Solar installers often need to put four panels in parallel on one pair of cables to a charge controller or inverter. They need a pair of four-to-one branch leads: one gathers the four positive panel leads, the other the four negative ones. Each plugs onto the panels and ends in a single connector of the panels' own gender. It is fitted by hand on a roof, then stays outdoors behind the panels. It is never parted under load, and string fuses are fitted elsewhere.

The connector faces are fixed. The plug has an 8.0 mm nose, 22.5 mm long from its shoulder, stepped to 9.2 mm and sealed over its first 4.5 mm, with two side latches. The receptacle has a 12 mm sleeve, a round 8.1 mm bore 23 mm deep, a mouth 9.7 mm wide and 5 mm deep, and a 4.0 mm pin with its tip 13.2 mm inside the face. The latches catch 7.5 mm behind that face.

The maker is a wiring and connector firm with machining, presses, plastics moulding, cable processing and test lines. It buys in castings, plating, rubber, springs, fasteners, and turned or formed metal.

| Need | Target |
|---|---|
| Volume | 100,000 pairs a year |
| Factory cost | €6 a pair at most |
| Rating | 1000 V DC; 30 A at the single end, 7.5 A a branch |
| Test voltage | 6 kV for 1 minute |
| Contact resistance | 0.5 mΩ at most |
| Creepage to touchable surfaces, mated | 14 mm or more |
| Surroundings; hottest part | −40 to +85 °C; 105 °C |
| Protection | IP67 mated, IP2X open |
| Plugging force | 50 N at most |
| Latched joint holds | 50 N; released without tools |
| Pull along any cable | 80 N |
| Junction, all round | 60 × 45 × 12 mm at most |
| Junction fixing | two M4 screws 27 mm apart, or ties |
| Free cable | 150 mm a branch, 50 mm at the single end, or more |
| Mass | 325 g a pair at most |

**Design reasoning**

**Thirty amps through one end**

The single end, the trunk, carries the sum of four branches. With 85 °C around it and 105 °C allowed, its copper may warm by 20 K. Solar cable of 4 mm² is tabulated at 55 A in free air for a 60 K rise, so at 30 A it warms by 60 × (30/55)² = 18 K, to 103 °C. Cable of 2.5 mm², tabulated at 41 A, warms by 32 K and is out. Cable of 6 mm² throughout would run cooler, but a pair holds about 2.3 m of it, and 2 mm² × 2.3 m × 8.9 g/cm³ is 41 g of extra copper. On a pair of 295 g that breaks the mass limit. On the trunks alone it would need its own crimp.

I use 4 mm² for the branches too. A faulty panel can be fed by the other three, at 22.5 A, and one cable size means one crimp and one gland. I buy a 6 mm jacket, but jackets of this size run from 5.5 to 6.2 mm, and the gland should take them all. I leave about 190 mm or more of free cable on each branch and about 70 mm or more on the trunks.

**Four cables in twelve millimetres**

A screwed box with terminals would be repairable, but each cable would need a gland. An M12 gland takes a 6.2 mm jacket, but its nut is about 15 mm across, thicker than the space. Stacking the branches two by two puts two 6 mm jackets in 12 mm and leaves nothing for plastic. So the branches lie side by side at a 10 mm pitch, and the junction is a solid moulding 40 mm wide and 10.5 mm thick.

Inside, the four branch cores and the trunk core overlap in one copper sleeve, 7 mm long. A closed six-sided die presses them into a window of 5.5 × 3.3 mm, which is 18 mm² for five 4 mm² cores. Soft copper tube, sawn and tinned, has no seam to open.

One soft shot over this would leave the splice held only by rubber, with its strands flexing at the sleeve's mouth. I mould twice. The first shot is flame-retardant polypropylene, which holds the splice still. It runs 9.5 mm along every jacket, where a brushed-on hot-melt primer bonds it to the cross-linked plastic. The bond covers π × 6 × 9.5 = 179 mm², so 80 N loads it to 0.45 MPa. The second shot is a thermoplastic elastomer that fuses to the polypropylene. It forms the skin, five grooved boots and two ears with 5.3 mm holes, 27 mm apart. Over the splice the two shots make 2.25 mm of plastic.

**Copper that stays springy**

The pin's size is fixed; how the socket grips it is not. A slotted copper socket would be one piece, but plain copper loses its spring near 100 °C. A whole socket in beryllium copper would keep it, at over 4 g each. I put the spring in a separate band of 0.15 mm beryllium copper weighing about 0.1 g, inside a plain copper socket. Its ten leaves carry 3 A each, and I estimate about 2 N on each. The pin's full diameter passes their crests by 3.3 mm, or by 2.4 mm with all the play in the latches and contacts taken up.

The cost aim settles how the contacts are made. Turned from 5.4 mm bar, either contact would lose over a third of its copper as chips. Cold forming from wire wastes almost none, and 500,000 of each a year pays for the tools. It asks for hollows no deeper than about three diameters: the socket is 12 mm deep at 4.2 mm, the crimp barrel 8.5 mm at 3 mm. Around the band the socket wall is 0.4 mm, a section of 6.3 mm², still more than the core's.

Each contact is pushed in from the rear and caught behind its shoulder. A catch moulded in the nylon would be an undercut in a long cored bore and would creep in the heat. A sleeve of 0.2 mm stainless spring strip does it instead. Six tangs close behind the contact and six spurs bite the housing over about 6 × 1.8 × 0.25 = 2.7 mm². At 50 MPa for wet nylon that holds 135 N. The same sleeve fits both housings.

**Latches on a given face**

The housings are flame-retardant PA6, moulded in two-part tools with axial cores. The latch arms are 4 mm wide and taper from 1.5 to 1.25 mm thick. Their barbs catch by 0.7 mm. Bending an arm that far takes about 3 × 3000 × 0.86 × 0.7 / 8³ = 11 N in dry nylon, an easy pinch.

A pull acts on the barb 1.65 mm outside the arm's root, which tends to swing the arm inwards and free it. I therefore lean the catch faces by 15°. The outward push, tan 15° over an 8 mm arm, is worth 2.1 mm of lever and outweighs the 1.65. At 50 N, each arm sees 25 N about 1 mm off its centre, or about 30 MPa in bending and tension beside the barb.

An O-ring of 7 × 1.5 mm sits in a 7.4 mm groove, and the 9.7 mm mouth squeezes it by a fifth. I buy it in red, so that a missing one shows against the black.

**Gripping the jacket**

Moulding each connector onto its cable would save pieces, but a floppy five-ended lead would have to go into a tool five more times. I choose a gland of three pieces, the same on all ten ends: a silicone seal, a clamp ring with eight fingers, and a nut. The ring's collar stands on the housing, and its spigot squeezes the seal's flange from 2.5 to 2 mm. The nut's cone closes the fingertips by 0.7 mm a side, so their claws close to 5.3 mm and bite any jacket from 5.5 mm up. The nut stops on the housing's collar, so nobody has to judge the torque. I estimate a grip of 170 N on a 6 mm jacket and 100 N on 5.5 mm.

Nuts, rings and housings are injection moulded, the nut on an unscrewing core. The seal is compression moulded, to keep a parting line out of its bore.

**Order of work**

The cables are cut, stripped and crimped in the splice, then moulded over twice. A nut, a ring and a seal go on each free end, because none of them passes the housing later. Each socket gets its band and its rim is rolled in. The contacts are crimped on. Retaining sleeves are pressed into the housings and O-rings fitted to the noses. Each housing is pushed over its contact until it clicks, and the nut is run up. A weatherproof printed label, not yet in the model, goes round the cable behind each nose. Every pair is tested for continuity and insulation.

**Against the brief**

Met: the fixed faces, by their sizes; the junction, at 52.5 × 40 × 10.5 mm with its boots; the fixing; the free cable; the mass, at 295 g; and IP2X, since no opening to live metal takes a 12 mm test finger. The open socket can come within 1.2 mm of the nose's tip, so it is finger-safe and no more. Release without tools is met by the pinched barbs. The process and tooling are sized for 100,000 pairs.

Creepage is met at the connectors: 16.5 mm along the jacket to the nut's end and over 20 mm along the nose. In the junction it is met even on a strict reading, which doesn't count the joint between the shots as solid. The pins that centre the first moulding leave dimples, and the path runs from them along that joint to the splice. With the pins beside the splice 13.5 mm off the middle, like the other outer ones, it would be about 13 mm and miss. They therefore stand 15 mm off. From their dimples it is √(4² + 14²) = 14.6 mm to the middle of the hole left by the pin that steadies the splice. Less 0.9 mm for half that hole, and with 1 mm down it, the path is 14.7 mm.

To be tested: 6 kV, after a soak in water so that it also tries that joint; 1000 V and 30 A in service; contact resistance; IP67; plugging force; the 50 N latch and the 80 N cable pull; and temperature.

The last three need more than a test. The latch's 30 MPa leaves out the notch at the barb, and wet nylon keeps only about half its 50 MPa at 85 °C, so the arms must be thicker or of a nylon that is stronger when hot. The gland's grip is an estimate without creep, and the primer's hot strength isn't known; both have to be worked out for 105 °C. The cable alone reaches 103 °C in free air and 105 °C on a surface, where it is tabulated at 52 A. That leaves nothing for the heat of the contacts, so the trunks need 6 mm² cable, with its own crimp and gland and a larger window in the splice. Nothing is shown for −40 °C or sunlight either: the plastics' grades have to be chosen for both, the polypropylene's above all for the cold.

Cost is not worked out, so €6 a pair isn't shown; it has to be summed from quotes and work times before release. Cold-formed contacts, the tiny spring band, and one gland and retaining sleeve for all ends serve it.

One more miss, one trade-off and one question remain. The nose has two flats, 7.4 mm apart, but the receptacle's bore must be round, so a nose turned by a quarter turn slides in without a click and holds only by friction; the installer must listen and tug. Such a joint misses the 50 N hold and can part under load and arc, so before release the receptacles need stops that a turned nose's latches hit before pin and socket meet. The model doesn't have these stops yet. They would stand out from the 12 mm sleeve, which belongs to the fixed face, so their place and height have to be worked out on the panels' own noses. Whether these stops halt the panels' own noses when turned, and clear them when straight, must be tried. On my noses, stops would lie over the O-ring groove and lock the part in its two-part tool, so the label behind each nose calls for the click and the tug. It warns, but it stops nothing. The junction can't be opened, so a damaged lead is replaced whole. And nothing in the leads limits a fault current. The string fuses must sit between each panel and its branch, since one beyond the single end can't keep three panels from feeding the fourth; the buyer has yet to confirm that they do.

design.py (build123d, millimetres) builds the pieces and their assembly, and ends with product, the parts list, where each made piece names the folder of its shop programs. Its other words: bodies: what moves as one, the first standing still; joins: how the copies of a body hold; joints: a tree, each at 0 in the pose drawn; loose: taken away before the rest moves; flexible: thin and springy; order: each copy with the way it comes from, and how far; show: about six seconds of the product at work; set: formed after fitting; limbs: a latch, tab or flap that bends as part of its piece; yearly: how many are made in a year; spec: the ratings, loads, sizes and flows of such a product; turn: leaves its place by turning; tools: tool points with their payload.

FILE: design.py
"""4-to-1 solar branch connector pair, 1000 V DC, 30 A, IP67."""
import math
from collections import namedtuple

from build123d import *


DRAFT, CORE_DRAFT = 1, 0.6

# Solar cable, 4 mm2
CABLE_D = 6
CORE_D = 2.5

# Both housings. A connector lies along x, with 0 where the nut meets the collar; the latches lie at +-y.
BODY_D, BODY_FLATS, SLEEVE_D, WAIST_D = 18, 9, 12, 10
COLLAR_L, WAIST_X, POCKET_Y, RIB = 1.2, 6, 7, 1.5
RAMP_W, RAMP_RISE = 8.6, 2.5
THREAD_D, THREAD_PITCH, THREAD_L = 14, 1.5, 9.5  # six turns, which are stronger than the stub's wall
STUB_THREAD = {"male": True, "d": THREAD_D, "pitch": THREAD_PITCH, "from": [-THREAD_L, 0, 0], "to": [0, 0, 0]}
NUT_THREAD = {**STUB_THREAD, "male": False, "from": [-THREAD_L - 1, 0, 0]}
SEAT_D, SEAT_X, CRIMP_ROOM_D, CRIMP_ROOM_X = 10.4, -6.5, 8.2, -2.5
CLIP_SEAT_D, CLIP_X, TANG_ROOM_D = 7.4, 3.2, 7  # the retaining sleeve's seat and the step that it stands on
CATCH_X, GUIDE_D, GUIDE_L = 8.7, 5.6, 6  # a contact's shoulder, and the bore that guides its body

# Nose housing: PV female
SHOULDER_X, NOSE_WAIST_END, NOSE_RAMP = 13, 11, 1.2
NOSE_D, NOSE_L, NOSE_FLATS, STEP_D, STEP_L = 8, 22.5, 7.4, 9.2, 4.5
NOSE_TIP = SHOULDER_X + NOSE_L
ENTRY_D, ENTRY_LEAD, LIP_L = 4.2, 0.25, 1.2
ORING_BORE, ORING_CORD, ORING_X = 7, 1.5, SHOULDER_X + 2.6
GROOVE_D, GROOVE_W = 7.4, 2
ARM_Y, ARM_ROOT, ARM_T, ARM_W, ARM_L, ARM_LEAN = 5.95, 1.5, 1.25, 4, 12.4, 0.75
BARB_AT, BARB_H, BARB_CREST, ARM_TIP_W = 8, 0.75, 1.4, 2.5
HOOK = 15  # barb and bridge lean alike, so that a pull draws the latch shut

# Barrel housing: PV male
FACE_X, BARREL_WAIST_END, BARREL_RAMP = 37.5, 9.5, 2.8
MOUTH_D, MOUTH_L, BORE_D, BORE_L = 9.7, 5, 8.1, 23  # the bore is round, to take any standard nose
MOUTH_LEAD_D, MOUTH_LEAD_L = 10.6, 1.2  # wider than the fitted O-ring
BRIDGE_L, WINDOW_L, WINDOW_Y, THUMB_L, THUMB_DEEP = 7.5, 6, 5.25, 2.5, 2
SLOT_Y, SLOT_T, SLOT_W, SLOT_LEAD = 5.7, 2.3, 4.4, 0.4
FLOOR_X = FACE_X - BORE_L

# Gland
NUT_L, NUT_BAND, NUT_END_D, NUT_HOLE, NUT_R = 19.5, 5.5, 16.4, 7, 1.8
FLUTES, FLUTE_W, FLUTE_DEEP = 12, 1.9, 0.7
CONE = ((-14, 12), (-18, 8))  # x and diameter at both ends of the nut's cone
SEAL_D, SEAL_END, FLANGE_L, SQUEEZE = 8.4, -16.3, 2, 0.25
RING_D, RING_BORE, RING_SEAT_D, RING_SEAT_L, RING_END = 10.6, 8.8, 12, 1, -17.5
FINGERS, FINGER_L, FINGER_GAP, FINGER_TIP_D = 8, 6.5, 1, 9.9  # the cone closes the tips by 0.7 a side
CLAW_D, CLAW_L = 6.7, 0.6  # 5.3 across when closed, for jackets of 5.5 to 6.2

# Contacts, cold formed from copper wire
PIN_D, PIN_TIP, POINT_D, POINT_L = 4, 24.3, 2.4, 1.2  # PV male
CONTACT_D, CONTACT_EDGE, END_PLAY = 5.4, 0.3, 0.2
SOCKET_TIP = NOSE_TIP - LIP_L - END_PLAY  # PV female
SOCKET_DEEP, BAND_ROOM_D, BAND_ROOM_L, RIM_L = 12, 4.6, 8.5, 0.5
SHANK_D, SHANK_X, WIRE_HOLE_D, WIRE_HOLE_L, JACKET_X = 4.6, -2.5, 3, 8.5, -3
CRIMP_X, CRIMP_L, CRIMP_AF, CRIMPED_D = -1.5, 6, 3.9, 2.1  # a hexagon die presses the strands solid, to 88% of their section

# Contact band and retaining sleeve: crowns of spring strip, d over their corners, with a ring from x = rear to front.
# A tab is the x and radius of the strip's middle, at each bend beyond its root and at its tip.
Crown = namedtuple("Crown", "facets d strip bend_r seam tab_w rear front")
TAB_ROOT, BAND_X = 0.4, SOCKET_TIP - BAND_ROOM_L
BAND = Crown(facets=10, d=BAND_ROOM_D + 0.05, strip=0.15, bend_r=0.3, seam=0.25, tab_w=1, rear=BAND_X, front=BAND_X + 1.5)
LEAF = [(BAND.front + 3.6, 1.98), (BAND.front + 6.3, 2.27)]  # its tip presses on the socket; the pin lifts its crest by 0.13, with about 2 N
CLIP = Crown(facets=6, d=CLIP_SEAT_D + 0.1, strip=0.2, bend_r=0.8, seam=0.3, tab_w=1.8, rear=CLIP_X - 2, front=CLIP_X)
TANG, SPUR = [(CATCH_X - END_PLAY, 2.42)], [(CLIP.rear - 1, 3.85)]

# Junction: x = 0 at the face that the branches leave, z = 0 on the cables' plane
JUNCTION_W, JUNCTION_L, JUNCTION_T, JUNCTION_R = 40, 31.5, 10.5, 1.2
SIDE_L, FRONT_W, CORNER_R = 17, 16, 8
EAR_X, EAR_PITCH, EAR_D, EAR_T, EAR_HOLE = 25, 27, 9.5, 6, 5.3
BOOT_PITCH, BOOT_D, BOOT_L, TRUNK_BOOT_D, TRUNK_BOOT_L, BOOT_TAPER = 10, 9.2, 10, 10.2, 11, 0.6
BOOT_GROOVES, BOOT_GROOVE_PITCH, BOOT_GROOVE, SPINE = 3, 2.2, 1, 1.6
DIMPLES, DIMPLE = [(4.5, -13.5), (5.5, 0), (4.5, 13.5), (16.5, -15), (16.5, 15)], (1, 2)  # the last two stand further out, for creepage to the splice
SKIN, WEB_T, KEY = 1.2, 5, (12, 6.5, 33)  # KEY: x, length and width of the inner mould's pockets
INNER = [(1.5, 18.8), (14, 18.8), (18.5, 15.5), (18.5, 10), (23.7, 7.9), (30, 4.6)]
CUFF_D, CUFF_X, TRUNK_CUFF_X = 7.6, -2.5, 35  # the inner mould runs on along each jacket into its boot
BRANCH_STRIP, TRUNK_STRIP, GATHER_X = 7, 25.5, 15  # where the jackets end, and where the branches' strands run together
SPLICE_X, SPLICE_L, SPLICE_W, SPLICE_H, STEADY_D = 17.5, 7, 10.9, 6, 1.6
BUNDLE_W, BUNDLE_H = 5.5, 3.3  # five cores pressed solid, to 90% of their section
BRANCH_Y = [BOOT_PITCH * (1.5 - i) for i in range(4)]
LANES = (2, 1, -1, -2, 0)  # each core's place in the splice, the trunk's in the middle


def pose(x, y, z, heading, pitch=0, roll=0):
    return Pos(x, y, z) * Rot(Z=heading) * Rot(Y=-pitch) * Rot(X=roll)


# How the leads lie. Ends 1 to 4 are lead A's branches and 5 its trunk, 6 to 9 lead B's branches and 10 its trunk.
LIE = BODY_D / 2
TRUNK_ROLL = 12
JUNCTIONS = [pose(21.5, 160.5, 10, 39, -3, 6), pose(140, 27, 14.7, 58, 6, 28)]
ENDS = [pose(-165, 44.5, LIE, 228, 0, -25), pose(-151.5, 28, LIE, 231, 0, -20), pose(-137.5, 8.5, 10, 238, 3, -25), pose(-121.5, -8, 10.5, 245, 4, -25),
        pose(121.5, 245, LIE, 42, 0, -TRUNK_ROLL),
        pose(-55.5, -103, LIE, 198, 0, -35), pose(-38.5, -118, LIE, 202.5, 0, -20), pose(-21, -132, LIE, 207.5, 1, -20), pose(-4, -146.5, LIE, 213, 2, -5),
        pose(199, 168, LIE, 70, 0, TRUNK_ROLL)]
SWEEPS = [[(-34, 142.5, 15), (-113, 91.5, 12)], [(-28.5, 135.5, 14), (-102, 80, 12)],
          [(-23, 124, 13), (-91, 68.5, 11)], [(-18, 116, 12), (-80.5, 57.5, 10)], [(80, 210, 8)],
          [(83, -30, 14), (19.5, -75, 9)], [(95, -27.5, 11), (28, -84, 8)],
          [(106, -30.5, 8), (42.5, -91.5, 7)], [(115.5, -31.5, 5), (55, -98, 6)], [(177.5, 104, 15)]]  # where each cable passes
NOSE_ENDS, BARREL_ENDS = (1, 2, 3, 4, 10), (5, 6, 7, 8, 9)


def half_section(*steps):
    """Half the section of a round body along x, from (x, diameter) steps."""
    with BuildSketch() as section:
        Polygon((steps[0][0], 0), *[(x, d / 2) for x, d in steps], (steps[-1][0], 0), align=None)
    return section.sketch


def drafted(d, length):
    """The wide end of a cored bore."""
    return d + 2 * length * math.tan(math.radians(CORE_DRAFT))


def pocket(x0, x1, y0, y1, web=0):
    """A room that is cored from above and below, and opens both ways from the parting."""
    with BuildPart() as room:
        with Locations((x0, y0, web / 2)):
            Box(x1 - x0, y1 - y0, BODY_D / 2, align=Align.MIN)
        draft(room.faces().filter_by(Plane.XY, reverse=True), Plane.XY, -DRAFT)
        mirror(about=Plane.XY)
    return room.part


def housing_body(length, waist_end, ramp):
    """Threaded stub, collar, waist between two side walls, and the flatted body in front."""
    with BuildPart() as relief:
        with BuildSketch(Plane.YZ):
            Circle(BODY_D / 2 + 0.5)
            Rectangle(2 * BODY_D, BODY_FLATS, mode=Mode.SUBTRACT)
            Circle(SLEEVE_D / 2, mode=Mode.SUBTRACT)
        extrude(amount=length)
        add(pocket(1, waist_end, -POCKET_Y, POCKET_Y, RIB))
        with BuildSketch(Plane.XZ):  # ramps from the waist up to the sleeve
            low, high = SLEEVE_D / 2 - 2 * RAMP_RISE, SLEEVE_D / 2 + RAMP_RISE
            Polygon((waist_end - ramp, low), (waist_end + 2 * ramp, high), (waist_end - ramp, high), align=None)
            mirror(about=Plane.XZ)
        extrude(amount=RAMP_W / 2, both=True)
        cone = (BODY_D - WAIST_D) / (WAIST_X - COLLAR_L)
        revolve(half_section((-1, BODY_D + cone * (COLLAR_L + 1)), (WAIST_X, WAIST_D), (length, WAIST_D)), Axis.X, mode=Mode.SUBTRACT)
    with BuildPart() as body:
        revolve(half_section((-THREAD_L, THREAD_D - 1), (0.5 - THREAD_L, THREAD_D), (0, THREAD_D), (0, BODY_D - 0.6), (0.3, BODY_D),
                             (length, BODY_D)), Axis.X)
        add(relief.part, mode=Mode.SUBTRACT)
    return body.part


def gland_bore():
    """Seal seat, crimp room, and the retaining sleeve's seat and room, the same in both housings."""
    return ((-THREAD_L, SEAT_D + 0.1), (SEAT_X, SEAT_D), (SEAT_X, drafted(CRIMP_ROOM_D, CRIMP_ROOM_X - SEAT_X)), (CRIMP_ROOM_X, CRIMP_ROOM_D),
            (CRIMP_ROOM_X + 1, CLIP_SEAT_D), (CLIP_X, CLIP_SEAT_D), (CLIP_X, TANG_ROOM_D), (CATCH_X - END_PLAY, TANG_ROOM_D - 0.4))


def nose_bore():
    guide, lip = CATCH_X + CONTACT_EDGE, NOSE_TIP - LIP_L
    return half_section(*gland_bore(), (guide, drafted(GUIDE_D, lip - GUIDE_L - guide)), (lip - GUIDE_L, GUIDE_D), (lip, GUIDE_D),
                        (lip, ENTRY_D), (NOSE_TIP - ENTRY_LEAD, ENTRY_D), (NOSE_TIP, ENTRY_D + 2 * ENTRY_LEAD))


def make_nose_housing():
    groove, step, barb = ORING_X - GROOVE_W / 2, SHOULDER_X + STEP_L, SHOULDER_X + BARB_AT
    root, tip, back = SHOULDER_X - 0.2, SHOULDER_X + ARM_L, ARM_Y + ARM_LEAN + ARM_T
    with BuildPart() as arm:
        with BuildSketch():  # latch arm with its barb
            Polygon((root, ARM_Y), (barb, ARM_Y + ARM_LEAN), (tip, back - 0.85), (tip, back - 0.25),
                    (barb + BARB_CREST, back + BARB_H), (barb - BARB_H * math.tan(math.radians(HOOK)), back + BARB_H), (barb, back),
                    (SHOULDER_X + 0.5, ARM_Y + ARM_ROOT), (root, ARM_Y + ARM_ROOT + 0.4), align=None)
        extrude(amount=ARM_W / 2, both=True)
        with BuildSketch(Plane.XZ):  # its tip narrows, to find the slot
            Polygon((barb + BARB_CREST, ARM_W / 2), (tip, ARM_TIP_W / 2), (tip, ARM_W / 2), align=None)
            mirror(about=Plane.XZ)
        extrude(amount=BODY_D, both=True, mode=Mode.SUBTRACT)
    with BuildPart() as housing:
        add(housing_body(SHOULDER_X, NOSE_WAIST_END, NOSE_RAMP))
        add(pocket(SHOULDER_X, NOSE_TIP, -BODY_D, BODY_D), mode=Mode.SUBTRACT)  # draft on the shoulder
        revolve(half_section((step, NOSE_D), (NOSE_TIP - 0.4, NOSE_D), (NOSE_TIP, NOSE_D - 0.6)), Axis.X)
        with BuildSketch(Plane.YZ.offset(step)), GridLocations(NOSE_FLATS + 1, 0, 2, 1):
            Rectangle(1, NOSE_D)
        extrude(amount=NOSE_L, mode=Mode.SUBTRACT)
        revolve(half_section((root, STEP_D), (groove, STEP_D), (groove, GROOVE_D), (groove + GROOVE_W, GROOVE_D),
                             (groove + GROOVE_W, STEP_D), (step - 0.2, STEP_D), (step, STEP_D - 0.4)), Axis.X)
        with Locations(Rot(), Rot(X=180)):
            add(arm.part)
        revolve(nose_bore(), Axis.X, mode=Mode.SUBTRACT)
    return housing.part


def barrel_bore():
    guide, stop, mouth = CATCH_X + CONTACT_EDGE, FLOOR_X - LIP_L, FACE_X - MOUTH_L
    return half_section(*gland_bore(), (guide, GUIDE_D), (stop, GUIDE_D), (stop, ENTRY_D), (FLOOR_X, ENTRY_D), (FLOOR_X, BORE_D),
                        (FLOOR_X + GUIDE_L, BORE_D), (mouth, drafted(BORE_D, mouth - FLOOR_X - GUIDE_L)), (mouth, MOUTH_D),
                        (FACE_X - MOUTH_LEAD_L, drafted(MOUTH_D, MOUTH_L - MOUTH_LEAD_L)), (FACE_X, MOUTH_LEAD_D))


def latch_slots():
    with BuildPart() as slots:
        with BuildSketch(Plane.YZ.offset(FACE_X - BRIDGE_L)), GridLocations(2 * SLOT_Y + SLOT_T, 0, 2, 1):
            Rectangle(SLOT_T, SLOT_W)
        extrude(amount=BRIDGE_L, taper=-CORE_DRAFT)
        with BuildSketch(Plane.XZ.offset(SLOT_Y)):  # flared mouth
            wide, deep = SLOT_W / 2 + SLOT_LEAD, FACE_X - 2 * SLOT_LEAD
            Polygon((deep, SLOT_W / 2), (deep, -SLOT_W / 2), (FACE_X, -wide), (FACE_X, wide), align=None)
        mirror(extrude(amount=SLOT_T), Plane.XZ)
    return slots.part


def make_barrel_housing():
    window = FACE_X - BRIDGE_L - WINDOW_L
    with BuildPart() as housing:
        add(housing_body(FACE_X, BARREL_WAIST_END, BARREL_RAMP))
        with BuildSketch():  # thumb chamfer behind the windows
            with Locations((window, BODY_D / 2)):
                Polygon((0, -THUMB_DEEP), (0.5, -THUMB_DEEP), (0.5, THUMB_DEEP), (-2 * THUMB_L, THUMB_DEEP), align=None)
        revolve(axis=Axis.X, mode=Mode.SUBTRACT)
        with Locations(Rot(), Rot(X=180)):
            add(pocket(window, window + WINDOW_L, WINDOW_Y, BODY_D), mode=Mode.SUBTRACT)
            add(Pos(window + WINDOW_L, SLOT_Y + SLOT_T) * Rot(Z=-HOOK) * pocket(-1, 0, -1, 2), mode=Mode.SUBTRACT)
            add(pocket(BARREL_WAIST_END + RIB, window - THUMB_L, WAIST_D / 2 - 0.3, POCKET_Y, RIB), mode=Mode.SUBTRACT)
        revolve(half_section((BARREL_WAIST_END + BARREL_RAMP, WAIST_D), (FLOOR_X - 1, 2 * WINDOW_Y), (window - 1, 2 * WINDOW_Y)), Axis.X)
        add(latch_slots(), mode=Mode.SUBTRACT)
        revolve(barrel_bore(), Axis.X, mode=Mode.SUBTRACT)
    return housing.part


def nut_bore():
    return half_section((0, THREAD_D + 0.6), (-0.3, THREAD_D), (-THREAD_L - 1, THREAD_D), (-THREAD_L - 1.5, CONE[0][1] + 0.2), *CONE,
                        (CONE[1][0], NUT_HOLE), (-NUT_L, NUT_HOLE))


def make_gland_nut():
    band_d = BODY_D - 0.2
    with BuildPart() as nut:
        revolve(half_section((0, BODY_D), (-NUT_BAND, band_d), (-NUT_L, NUT_END_D)), Axis.X)
        fillet(nut.edges().sort_by(Axis.X)[0], NUT_R)
        floor = Plane((-NUT_BAND, 0, band_d / 2 - FLUTE_DEEP)).rotated((0, -DRAFT, 0))
        with BuildSketch(*[Rot(X=360 / FLUTES * (i + 0.5)) * floor.location for i in range(FLUTES)]):
            Polygon((0, -FLUTE_W / 2), (0, FLUTE_W / 2), (-NUT_L, drafted(FLUTE_W, NUT_L) / 2), (-NUT_L, -drafted(FLUTE_W, NUT_L) / 2), align=None)
        extrude(amount=2 * FLUTE_DEEP, mode=Mode.SUBTRACT)
        revolve(nut_bore(), Axis.X, mode=Mode.SUBTRACT)
    return nut.part


def ring_bore():
    return half_section((SEAT_X - FLANGE_L, RING_BORE), (SEAL_END - 0.1, SEAL_D - 0.1), (RING_END + CLAW_L, CLAW_D), (RING_END, CLAW_D))


def make_clamp_ring():
    """Drawn free. Its collar stands on the housing's stub; the nut's cone closes the fingers on the seal and their claws into the jacket."""
    collar = -THREAD_L - RING_SEAT_L
    with BuildPart() as ring:
        revolve(half_section((SEAT_X - FLANGE_L, SEAT_D - 0.2), (-THREAD_L, SEAT_D - 0.1), (-THREAD_L, RING_SEAT_D), (collar, RING_SEAT_D - 0.1),
                             (collar, RING_D), (RING_END + 0.5, RING_D - 0.2), (RING_END, FINGER_TIP_D)), Axis.X)
        revolve(ring_bore(), Axis.X, mode=Mode.SUBTRACT)
        with BuildSketch(Plane.YZ.offset(RING_END + FINGER_L)), PolarLocations(SEAL_D / 2, FINGERS, 180 / FINGERS):
            Rectangle(3, FINGER_GAP)
        extrude(amount=-FINGER_L, taper=-CORE_DRAFT, mode=Mode.SUBTRACT)
    return ring.part


def seal_bore():
    """Tight on the jacket under the fingers, with a lead-in for the cable."""
    tight, root = CABLE_D - 2 * SQUEEZE, RING_END + FINGER_L
    return half_section((SEAT_X + SQUEEZE, CABLE_D), (root, tight), (SEAL_END + 1.5, tight), (SEAL_END, CABLE_D + 0.2))


def make_cable_seal():
    """Drawn free: its bore and both faces of its flange are squeezed."""
    front, back = SEAT_X + SQUEEZE, SEAT_X - FLANGE_L - SQUEEZE
    with BuildPart() as seal:
        revolve(half_section((front, SEAT_D - 0.4), (back, SEAT_D - 0.4), (back, SEAL_D), (SEAL_END, SEAL_D)), Axis.X)
        revolve(seal_bore(), Axis.X, mode=Mode.SUBTRACT)
    return seal.part


def make_o_ring():
    """Drawn free: it is stretched into its groove, and the mate's mouth squeezes it by a fifth."""
    with BuildPart() as ring:
        Torus((ORING_BORE + ORING_CORD) / 2, ORING_CORD / 2)
    return ring.part


def shank():
    """The outside of a contact, from the rear of its crimp barrel to its shoulder."""
    return [(SHANK_X, SHANK_D), (CATCH_X, SHANK_D), (CATCH_X, CONTACT_D)]


def wire_hole():
    return [(SHANK_X, WIRE_HOLE_D + 2 * CONTACT_EDGE), (SHANK_X + CONTACT_EDGE, WIRE_HOLE_D), (SHANK_X + WIRE_HOLE_L, WIRE_HOLE_D)]


def pin_front():
    collar = FLOOR_X - LIP_L - END_PLAY
    return [(collar - CONTACT_EDGE, CONTACT_D), (collar, CONTACT_D - CONTACT_EDGE), (collar, PIN_D), (PIN_TIP - POINT_L, PIN_D), (PIN_TIP, POINT_D)]


def socket_hollow():
    """From its floor to the step behind the band."""
    return [(SOCKET_TIP - SOCKET_DEEP, ENTRY_D), (BAND_X, ENTRY_D), (BAND_X, BAND_ROOM_D)]


def contact(*front):
    """A solid contact whose seamless barrel is crimped to a hexagon on the core."""
    with BuildPart() as body:
        revolve(half_section(*shank(), *front), Axis.X)
        revolve(half_section(*wire_hole()), Axis.X, mode=Mode.SUBTRACT)
        revolve(half_section((CRIMP_X, CONTACT_D), (CRIMP_X + CRIMP_L, CONTACT_D)), Axis.X, mode=Mode.SUBTRACT)
        with BuildSketch(Plane.YZ.offset(CRIMP_X)):
            RegularPolygon(CRIMP_AF / 2, 6, major_radius=False)
            Circle(CRIMPED_D / 2, mode=Mode.SUBTRACT)
        extrude(amount=CRIMP_L)
    return body.part


def make_pin_contact():
    return contact(*pin_front())


def make_socket_contact():
    """Its rim is rolled in over the contact band."""
    rim = SOCKET_TIP - RIM_L
    with BuildPart() as socket:
        add(contact((SOCKET_TIP - CONTACT_EDGE, CONTACT_D), (SOCKET_TIP, CONTACT_D - 2 * CONTACT_EDGE)))
        revolve(half_section(*socket_hollow(), (rim, BAND_ROOM_D), (rim, ENTRY_D), (SOCKET_TIP, ENTRY_D)), Axis.X, mode=Mode.SUBTRACT)
    return socket.part


def facet(c):
    """A crown's facet: from the axis to the middle of its strip, and its flat width."""
    centre, half = c.d / 2 - c.strip - c.bend_r, math.pi / c.facets
    return centre * math.cos(half) + c.bend_r + c.strip / 2, 2 * centre * math.sin(half)


def tab_line(c, tab):
    """The middle of a tab's strip, from the ring to the tip."""
    root = (c.front, c.front + TAB_ROOT) if tab[-1][0] > c.front else (c.rear, c.rear - TAB_ROOT)
    return [(x, facet(c)[0]) for x in root] + tab


def crown(c, *tabs):
    """A ring of flat facets, with its seam at one corner and the same tabs on every facet."""
    with BuildSketch() as tab_sections:
        for tab in tabs:
            with BuildLine():
                FilletPolyline(*tab_line(c, tab), radius=c.bend_r + c.strip / 2)
            trace(line_width=c.strip)
    with BuildPart() as ring:
        with BuildSketch(Plane.YZ.offset(c.rear)) as section:
            RegularPolygon(facet(c)[0] + c.strip / 2, c.facets, major_radius=False)
            fillet(section.vertices().sort_by(Axis.X)[:-1], c.bend_r + c.strip)
            offset(amount=-c.strip, mode=Mode.SUBTRACT)
            Rectangle(c.d, c.seam, align=(Align.MIN, Align.CENTER), mode=Mode.SUBTRACT)
        extrude(amount=c.front - c.rear)
        with BuildSketch(*[Rot(X=90 + 360 / c.facets * i) for i in range(c.facets)]):
            add(tab_sections.sketch)
        extrude(amount=c.tab_w / 2, both=True)
    return ring.part


def make_contact_band():
    """Drawn free: ten arched leaves carry the current from the pin to the socket."""
    return crown(BAND, LEAF)


def make_retaining_sleeve():
    """Drawn free: its seat butts the seam shut, six spurs bite into the housing, and six tangs close behind the contact's shoulder."""
    return crown(CLIP, TANG, SPUR)


def splice_section():
    top = SPLICE_W / 2 - SPLICE_H / 2 * math.tan(math.radians(30))
    with BuildSketch(Plane.YZ.offset(SPLICE_X)) as section:
        Polygon((SPLICE_W / 2, 0), (top, SPLICE_H / 2), (-top, SPLICE_H / 2), (-SPLICE_W / 2, 0), align=None)
        mirror(about=Plane.XZ)
        fillet(section.vertices(), 2)
    return section.sketch


def bundle_section(x, lane=None):
    """The pressed strands in the splice: all, or those of one core."""
    with BuildSketch(Plane.YZ.offset(x)) as section:
        RectangleRounded(BUNDLE_W, BUNDLE_H, 0.5)
        if lane is not None:
            with Locations((lane * BUNDLE_W / 5, 0)):
                Rectangle(BUNDLE_W / 5, 2 * BUNDLE_H, mode=Mode.INTERSECT)
    return section.sketch


def make_splice_sleeve():
    """A seamless tube, crimped on five overlapping cores in a closed six-sided die."""
    with BuildPart() as sleeve:
        extrude(splice_section(), SPLICE_L)
        extrude(bundle_section(SPLICE_X), SPLICE_L, mode=Mode.SUBTRACT)
    return sleeve.part


def strand(edges, d, bore=0):
    path = Wire(edges)
    with BuildPart() as run:
        with BuildSketch(Plane(path @ 0, z_dir=path % 0)):
            Circle(d / 2)
            if bore:
                Circle(bore / 2, mode=Mode.SUBTRACT)
        sweep(path=path)
    return run.part


def stripped_end(i):
    """A branch's bare core, from its jacket to where the strands run together."""
    start, end = Vector(BRANCH_STRIP, BRANCH_Y[i]), Vector(GATHER_X, LANES[i] * CORE_D)
    with BuildLine() as bare:
        bend = TangentArc(start, (start + end) / 2, tangent=(1, 0))
        TangentArc(bend @ 1, end, tangent=bend % 1)
    return bare.edges()


def spliced_cables(reach=20):
    """The room that jackets, cores and sleeve take in the junction."""
    with BuildPart() as room:
        extrude(splice_section(), SPLICE_L)
        with BuildSketch(Plane.YZ.offset(BRANCH_STRIP)), GridLocations(BOOT_PITCH, 0, 4, 1):
            Circle(CABLE_D / 2)
        extrude(amount=-BRANCH_STRIP - reach)
        with BuildSketch():  # loose strands fill the room at both ends of the sleeve
            side = [(GATHER_X - 1, 2.5 * CORE_D + 0.3), (GATHER_X, 2.5 * CORE_D + 0.1), (SPLICE_X, BUNDLE_W / 2 + 0.1)]
            Polygon(*[(x, -y) for x, y in side], *side[::-1], align=None)
        extrude(amount=BUNDLE_H / 2, both=True)
        revolve(half_section((SPLICE_X + SPLICE_L, BUNDLE_H + 0.3), (TRUNK_STRIP, CORE_D + 0.1), (TRUNK_STRIP, CABLE_D), (JUNCTION_L + reach, CABLE_D)), Axis.X)
        add([strand(stripped_end(i), CORE_D + 0.04) for i in range(4)])
    return room.part


def inner_body():
    with BuildPart() as body:
        with BuildSketch() as outline:
            Polygon(*[(x, -y) for x, y in INNER], *INNER[::-1], align=None)
            fillet(outline.vertices().filter_by_position(Axis.X, BRANCH_STRIP, TRUNK_STRIP), 1)
        extrude(amount=JUNCTION_T / 2 - SKIN)
        with BuildSketch(Plane.XY.offset(WEB_T / 2)), Locations((KEY[0], 0)):
            RectangleRounded(*KEY[1:], 1)
        extrude(amount=WEB_T, mode=Mode.SUBTRACT)
        with BuildSketch(Plane.XY.offset(SPLICE_H / 2)), Locations((SPLICE_X + SPLICE_L / 2, 0)):  # left by the pins that steady the splice
            Circle(STEADY_D / 2)
        extrude(amount=WEB_T, mode=Mode.SUBTRACT)
        draft(body.faces().filter_by(Plane.XY, reverse=True), Plane.XY, DRAFT)
        mirror(about=Plane.XY)
        with BuildSketch(Plane.YZ.offset(CUFF_X)), GridLocations(BOOT_PITCH, 0, 4, 1):
            Circle(CUFF_D / 2)
        extrude(amount=BRANCH_STRIP - CUFF_X)
        revolve(half_section((TRUNK_STRIP, CUFF_D), (TRUNK_CUFF_X, CUFF_D)), Axis.X)
    return body.part


def make_inner_mould():
    """The jackets' ends are brushed with polyolefin hot-melt, which this shot melts and bonds to; the outer shot fuses to this one."""
    with BuildPart() as inner:
        add(inner_body())
        add(spliced_cables(), mode=Mode.SUBTRACT)
    return inner.part


def boot(d, length):
    """A cable boot along x; four spines cross its grooves."""
    with BuildPart() as part:
        revolve(half_section((-SKIN, d), (0, d), (length, d - BOOT_TAPER)), Axis.X)
        fillet(part.edges().sort_by(Axis.X)[-1], 0.4)
        with BuildSketch(*[Plane.YZ.offset(length - BOOT_GROOVE_PITCH * (i + 1)) for i in range(BOOT_GROOVES)]):
            Circle(d)
            Circle(d / 2 - BOOT_GROOVE, mode=Mode.SUBTRACT)
            Rectangle(SPINE, 3 * d, mode=Mode.SUBTRACT)
            Rectangle(3 * d, SPINE / 2, mode=Mode.SUBTRACT)
        extrude(amount=BOOT_GROOVE, mode=Mode.SUBTRACT)
    return part.part


def outer_body():
    side = [(0, JUNCTION_W / 2), (SIDE_L, JUNCTION_W / 2), (JUNCTION_L, FRONT_W / 2)]
    ears = [(EAR_X, EAR_PITCH / 2), (EAR_X, -EAR_PITCH / 2)]
    branch_boot, trunk_boot = boot(BOOT_D, BOOT_L), boot(TRUNK_BOOT_D, TRUNK_BOOT_L)
    with BuildPart() as body:
        with BuildSketch() as outline:
            Polygon(*[(x, -y) for x, y in side], *side[::-1], align=None)
            fillet(outline.vertices().filter_by_position(Axis.X, SIDE_L, JUNCTION_L), CORNER_R)
        extrude(amount=JUNCTION_T / 2)
        draft(body.faces().filter_by(Plane.XY, reverse=True), Plane.XY, DRAFT)
        fillet(body.edges().group_by(Axis.Z)[-1].sort_by(Axis.X)[1:], JUNCTION_R)
        with BuildSketch(Plane.XY.offset(EAR_T / 2)), Locations(ears):  # room for the screw heads
            Circle(EAR_D / 2)
        extrude(amount=EAR_T, mode=Mode.SUBTRACT)
        with BuildSketch(), Locations(ears):
            Circle(EAR_D / 2)
        extrude(amount=EAR_T / 2, taper=DRAFT)
        with Locations(ears):  # for M4 or M5 screws, or cable ties
            Cone(EAR_HOLE / 2, EAR_HOLE / 2 + 0.1, EAR_T, align=(Align.CENTER, Align.CENTER, Align.MIN), mode=Mode.SUBTRACT)
        with BuildSketch(Plane.XY.offset(JUNCTION_T / 2)), Locations(DIMPLES):  # left by the pins that centre the inner mould
            Rectangle(*DIMPLE)
        extrude(amount=-SKIN, mode=Mode.SUBTRACT)
        mirror(about=Plane.XY)
        with Locations([Pos(0, y) * Rot(Z=180) for y in BRANCH_Y]):
            add(branch_boot)
        with Locations((JUNCTION_L, 0)):
            add(trunk_boot)
    return body.part


def make_outer_mould():
    with BuildPart() as outer:
        add(outer_body())
        add(inner_body(), mode=Mode.SUBTRACT)
        add(spliced_cables(), mode=Mode.SUBTRACT)
    return outer.part


def cable_run(n):
    """The centre line of end n's jacket, from the junction into the gland."""
    lead, i = divmod(n - 1, 5)
    inside = [(TRUNK_STRIP, 0), (JUNCTION_L + TRUNK_BOOT_L, 0)] if i == 4 else [(BRANCH_STRIP, BRANCH_Y[i]), (-BOOT_L, BRANCH_Y[i])]
    a, b = [(JUNCTIONS[lead] * Pos(*p)).position for p in inside]
    c, d = [(ENDS[n - 1] * Pos(x, 0)).position for x in (-NUT_L, JACKET_X)]
    with BuildLine() as run:
        Line(a, b)
        Spline(b, *SWEEPS[n - 1], c, tangents=[(b - a).normalized(), (d - c).normalized()])
        Line(c, d)
    return run.edges()


def make_jacket(n):
    return strand(cable_run(n), CABLE_D, CORE_D)


def make_core(n):
    """The strands as one body, gathered into the splice and pressed solid there and in the contact."""
    lead, i = divmod(n - 1, 5)
    loose, pressed, bare = (TRUNK_STRIP, SPLICE_X + SPLICE_L, []) if i == 4 else (GATHER_X, SPLICE_X, stripped_end(i))
    with BuildPart() as spliced:
        with BuildSketch(Plane.YZ.offset(loose)) as round_end, Locations((LANES[i] * CORE_D, 0)):
            Circle(CORE_D / 2 - 0.02)
        loft([round_end.sketch, bundle_section(pressed, LANES[i])], ruled=True)
        extrude(bundle_section(SPLICE_X, LANES[i]), SPLICE_L)
    bare_end = ENDS[n - 1] * Edge.make_line((JACKET_X, 0), (CRIMP_X, 0))
    with BuildPart() as core:
        add(strand([*[JUNCTIONS[lead] * edge for edge in bare], *cable_run(n), bare_end], CORE_D))
        add(JUNCTIONS[lead] * spliced.part)
        with BuildSketch(ENDS[n - 1] * Plane.YZ.offset(CRIMP_X - 0.1).location):
            Circle(CRIMPED_D / 2)
        extrude(amount=CRIMP_L + 1)
    return core.part


if __name__ == "__main__":
    noses, barrels = [ENDS[n - 1] for n in NOSE_ENDS], [ENDS[n - 1] for n in BARREL_ENDS]
    nose_housing, barrel_housing, o_ring = make_nose_housing(), make_barrel_housing(), make_o_ring()
    gland_nut, clamp_ring, cable_seal = make_gland_nut(), make_clamp_ring(), make_cable_seal()
    socket_contact, pin_contact = make_socket_contact(), make_pin_contact()
    contact_band, retaining_sleeve = make_contact_band(), make_retaining_sleeve()
    splice_sleeve, inner_mould, outer_mould = make_splice_sleeve(), make_inner_mould(), make_outer_mould()
    assembly = Compound(children=[
        *[place * outer_mould for place in JUNCTIONS],  # Outer mould
        *[place * inner_mould for place in JUNCTIONS],  # Inner mould
        *[place * splice_sleeve for place in JUNCTIONS],  # Splice sleeve
        *[place * nose_housing for place in noses],  # Nose housing
        *[place * socket_contact for place in noses],  # Socket contact
        *[place * contact_band for place in noses],  # Contact band
        *[place * Location((ORING_X, 0, 0), (0, 90, 0)) * o_ring for place in noses],  # O-ring
        *[place * barrel_housing for place in barrels],  # Barrel housing
        *[place * pin_contact for place in barrels],  # Pin contact
        *[place * retaining_sleeve for place in ENDS],  # Retaining sleeve
        *[place * gland_nut for place in ENDS],  # Gland nut
        *[place * clamp_ring for place in ENDS],  # Clamp ring
        *[place * cable_seal for place in ENDS],  # Cable seal
        make_jacket(1),  # Cable A branch 1
        make_jacket(2),  # Cable A branch 2
        make_jacket(3),  # Cable A branch 3
        make_jacket(4),  # Cable A branch 4
        make_jacket(5),  # Cable A trunk
        make_jacket(6),  # Cable B branch 1
        make_jacket(7),  # Cable B branch 2
        make_jacket(8),  # Cable B branch 3
        make_jacket(9),  # Cable B branch 4
        make_jacket(10),  # Cable B trunk
        make_core(1),  # Core A branch 1
        make_core(2),  # Core A branch 2
        make_core(3),  # Core A branch 3
        make_core(4),  # Core A branch 4
        make_core(5),  # Core A trunk
        make_core(6),  # Core B branch 1
        make_core(7),  # Core B branch 2
        make_core(8),  # Core B branch 3
        make_core(9),  # Core B branch 4
        make_core(10),  # Core B trunk
    ])

CABLES = [f"{lead} {run}" for lead in "AB" for run in ("branch 1", "branch 2", "branch 3", "branch 4", "trunk")]


def way(place, *direction):
    return tuple((place * Pos(*direction)).position - place.position)


def connector(n):
    """The copies at cable end n: gland, retaining sleeve, contact, housing, and a nose's band and O-ring."""
    common = [f"{name}-{n}" for name in ("Gland nut", "Clamp ring", "Cable seal", "Retaining sleeve")]
    if n in NOSE_ENDS:
        return common + [f"{name}-{NOSE_ENDS.index(n) + 1}" for name in ("Socket contact", "Nose housing", "Contact band", "O-ring")]
    return common + [f"{name}-{BARREL_ENDS.index(n) + 1}" for name in ("Pin contact", "Barrel housing")]


bodies, joins, order = {}, [], []
for k, (lead, junction) in enumerate(zip(("lead A", "lead B"), JUNCTIONS), 1):
    splice, inner, outer = bodies[lead] = [f"{name}-{k}" for name in ("Splice sleeve", "Inner mould", "Outer mould")]
    ends = range(5 * k - 4, 5 * k + 1)
    joins += [[inner, splice, "overmould"], [outer, inner, "overmould"]]
    order.append({"put": [splice], "from": [0, 0, 1], "travel": 20})
    for i in (0, 3, 1, 2, 4):
        jacket, core = cable = [f"{name} {CABLES[ends[i] - 1]}-1" for name in ("Cable", "Core")]
        bodies[lead] += cable + connector(ends[i])
        joins += [[splice, core, "crimp"], [inner, core, "overmould"], [inner, jacket, "overmould"], [outer, jacket, "overmould"],
                  [connector(ends[i])[4], core, "crimp"]]
        order.append({"put": cable, "from": way(junction, 1 if i == 4 else -1, 0, 0), "travel": SPLICE_L + 2})
    order += [{"put": [shot], "from": way(junction, 0, 0, 1), "travel": 20} for shot in (inner, outer)]  # both are moulded in place
    for n in ends:
        nut, ring, seal, sleeve, metal, housing, *fittings = connector(n)
        front, rear = [{"from": way(ENDS[n - 1], side, 0, 0), "travel": 50} for side in (1, -1)]
        order += [{"put": [copy], **front} for copy in (nut, ring, seal)]  # the nut waits up the cable and is screwed up to the collar last
        joins += [[ring, seal, "clamp"], [sleeve, housing, "press"], [sleeve, metal, "snap"]]
        fitted = [{"put": [housing]}, {"put": [sleeve], **rear}]
        if fittings:
            band, o_ring = fittings
            joins.append([metal, band, "stake"])
            order += [{"group": f"socket {n}", "steps": [{"put": [metal]}, {"put": [band], **front}]}, {"put": [f"@socket {n}"], **front}]
            fitted.append({"put": [o_ring], **front})
        else:
            order.append({"put": [metal], **front})
        order += [{"group": f"housing {n}", "steps": fitted}, {"put": [f"@housing {n}"], **front}]

PLUG_TRAVEL, LATCH_FREE, LATCH_ANGLE = 35, 5.7, 7.2
facing = (ENDS[4] * Pos(FACE_X + SHOULDER_X + PLUG_TRAVEL, 0)).position
SWING = Vector(way(ENDS[9], 1, 0, 0)).get_angle(Vector(way(ENDS[4], -1, 0, 0)))
chord = facing - ENDS[9].position
PIVOT = ENDS[9].position + chord / 2 + Vector(0, 0, 1).cross(chord) / 2 / math.tan(math.radians(SWING / 2))
latches = [{"name": f"latch {i}{side}", "of": f"Nose housing-{i}", "range": [0, LATCH_ANGLE],  # the arms bend along their length
            "at": (ENDS[n - 1] * Pos(SHOULDER_X, s * (ARM_Y + ARM_T / 2))).position, "axis": way(ENDS[n - 1], 0, 0, -s),
            "box": [[SHOULDER_X + 0.1, min(s * WINDOW_Y, s * BODY_D), -ARM_W], [NOSE_TIP, max(s * WINDOW_Y, s * BODY_D), ARM_W]]}
           for i, n in enumerate(NOSE_ENDS, 1) for side, s in (("L", 1), ("R", -1))]

product = {
    "name": "4-to-1 solar branch connector pair",
    "yearly": 100000,
    "pieces": {
        "Outer mould": {"folder": "outer_mould", "material": "TPE", "finish": "black plastic"},  # a flame-retardant 105 C cable grade
        "Inner mould": {"folder": "inner_mould", "material": "PP V0", "finish": "black plastic"},
        "Splice sleeve": {"folder": "splice_sleeve", "material": "copper ETP", "finish": "tin", "set": True},
        "Nose housing": {"folder": "nose_housing", "material": "PA6 V0", "finish": "black plastic", "threads": [STUB_THREAD]},
        "Barrel housing": {"folder": "barrel_housing", "material": "PA6 V0", "finish": "black plastic", "threads": [STUB_THREAD]},
        "Socket contact": {"folder": "socket_contact", "material": "copper ETP", "finish": "tin", "set": True},
        "Contact band": {"folder": "contact_band", "material": "beryllium copper", "finish": "tin", "flexible": True},  # mill-hardened C17200
        "Pin contact": {"folder": "pin_contact", "material": "copper ETP", "finish": "tin", "set": True},
        "Retaining sleeve": {"folder": "retaining_sleeve", "material": "stainless spring steel 301", "finish": "stainless steel", "flexible": True},
        "Gland nut": {"folder": "gland_nut", "material": "PA6 V0", "finish": "black plastic", "threads": [NUT_THREAD]},
        "Clamp ring": {"folder": "clamp_ring", "material": "PA6 V0", "finish": "black plastic", "flexible": True},
        "Cable seal": {"folder": "cable_seal", "material": "silicone", "finish": "black rubber"},
        "O-ring": {"bought": "ORING 7x1.5", "material": "silicone", "finish": "#d2381e rubber"},
        **{f"Cable {c}": {"bought": f"solar cable 4 mm2 1000 V DC, {c}", "material": "XLPE", "finish": "black rubber"} for c in CABLES},
        **{f"Core {c}": {"bought": f"solar cable 4 mm2 1000 V DC, {c}", "material": "copper", "finish": "tin"} for c in CABLES},
    },
    "bodies": bodies,
    "joins": joins,
    "joints": [{"name": "plug", "type": "turn-slide", "on": "lead A", "moves": "lead B", "at": PIVOT, "axis": way(ENDS[4], -1, 0, 0), "about": [0, 0, 1],
                "range": {"turn": [0, SWING], "slide": [0, PLUG_TRAVEL]}, "loose": True}],
    "limbs": latches,
    "order": order,
    "show": [{"move": {"plug.turn": SWING}, "seconds": 2},
             {"move": {"plug.slide": PLUG_TRAVEL - ARM_L}, "seconds": 0.8},
             {"move": {"plug.slide": PLUG_TRAVEL - BARB_AT - 1, "latch 5L": LATCH_FREE, "latch 5R": LATCH_FREE}, "seconds": 0.4},
             {"move": {"plug.slide": PLUG_TRAVEL}, "seconds": 0.5},
             {"move": {"latch 5L": 0, "latch 5R": 0}, "seconds": 0.3},
             {"move": {"latch 5L": LATCH_FREE, "latch 5R": LATCH_FREE}, "seconds": 1},
             {"move": {"plug.slide": 0}, "seconds": 0.8},
             {"move": {"latch 5L": 0, "latch 5R": 0}, "seconds": 0.2}],
    "spec": {"volts": 1000, "amps": 30, "hz": 0, "ka": 0.04, "watts_lost": 2.5, "ip": "IP67", "grams": 295,  # 30 A in the trunk, for all four branches; no fuse
             "swap": {"pull": way(ENDS[9], -1, 0, 0), "grip": "Nose housing-5", "release": "latch 5L", "live": False, "tools": False},  # both latches are pinched
             "mates": [*[[f"Nose housing-{i}", "PV female", tuple((ENDS[n - 1] * Pos(SHOULDER_X, 0)).position), way(ENDS[n - 1], 1, 0, 0)] for i, n in enumerate(NOSE_ENDS, 1)],
                       *[[f"Barrel housing-{i}", "PV male", tuple((ENDS[n - 1] * Pos(FACE_X, 0)).position), way(ENDS[n - 1], 1, 0, 0)] for i, n in enumerate(BARREL_ENDS, 1)]]},
}
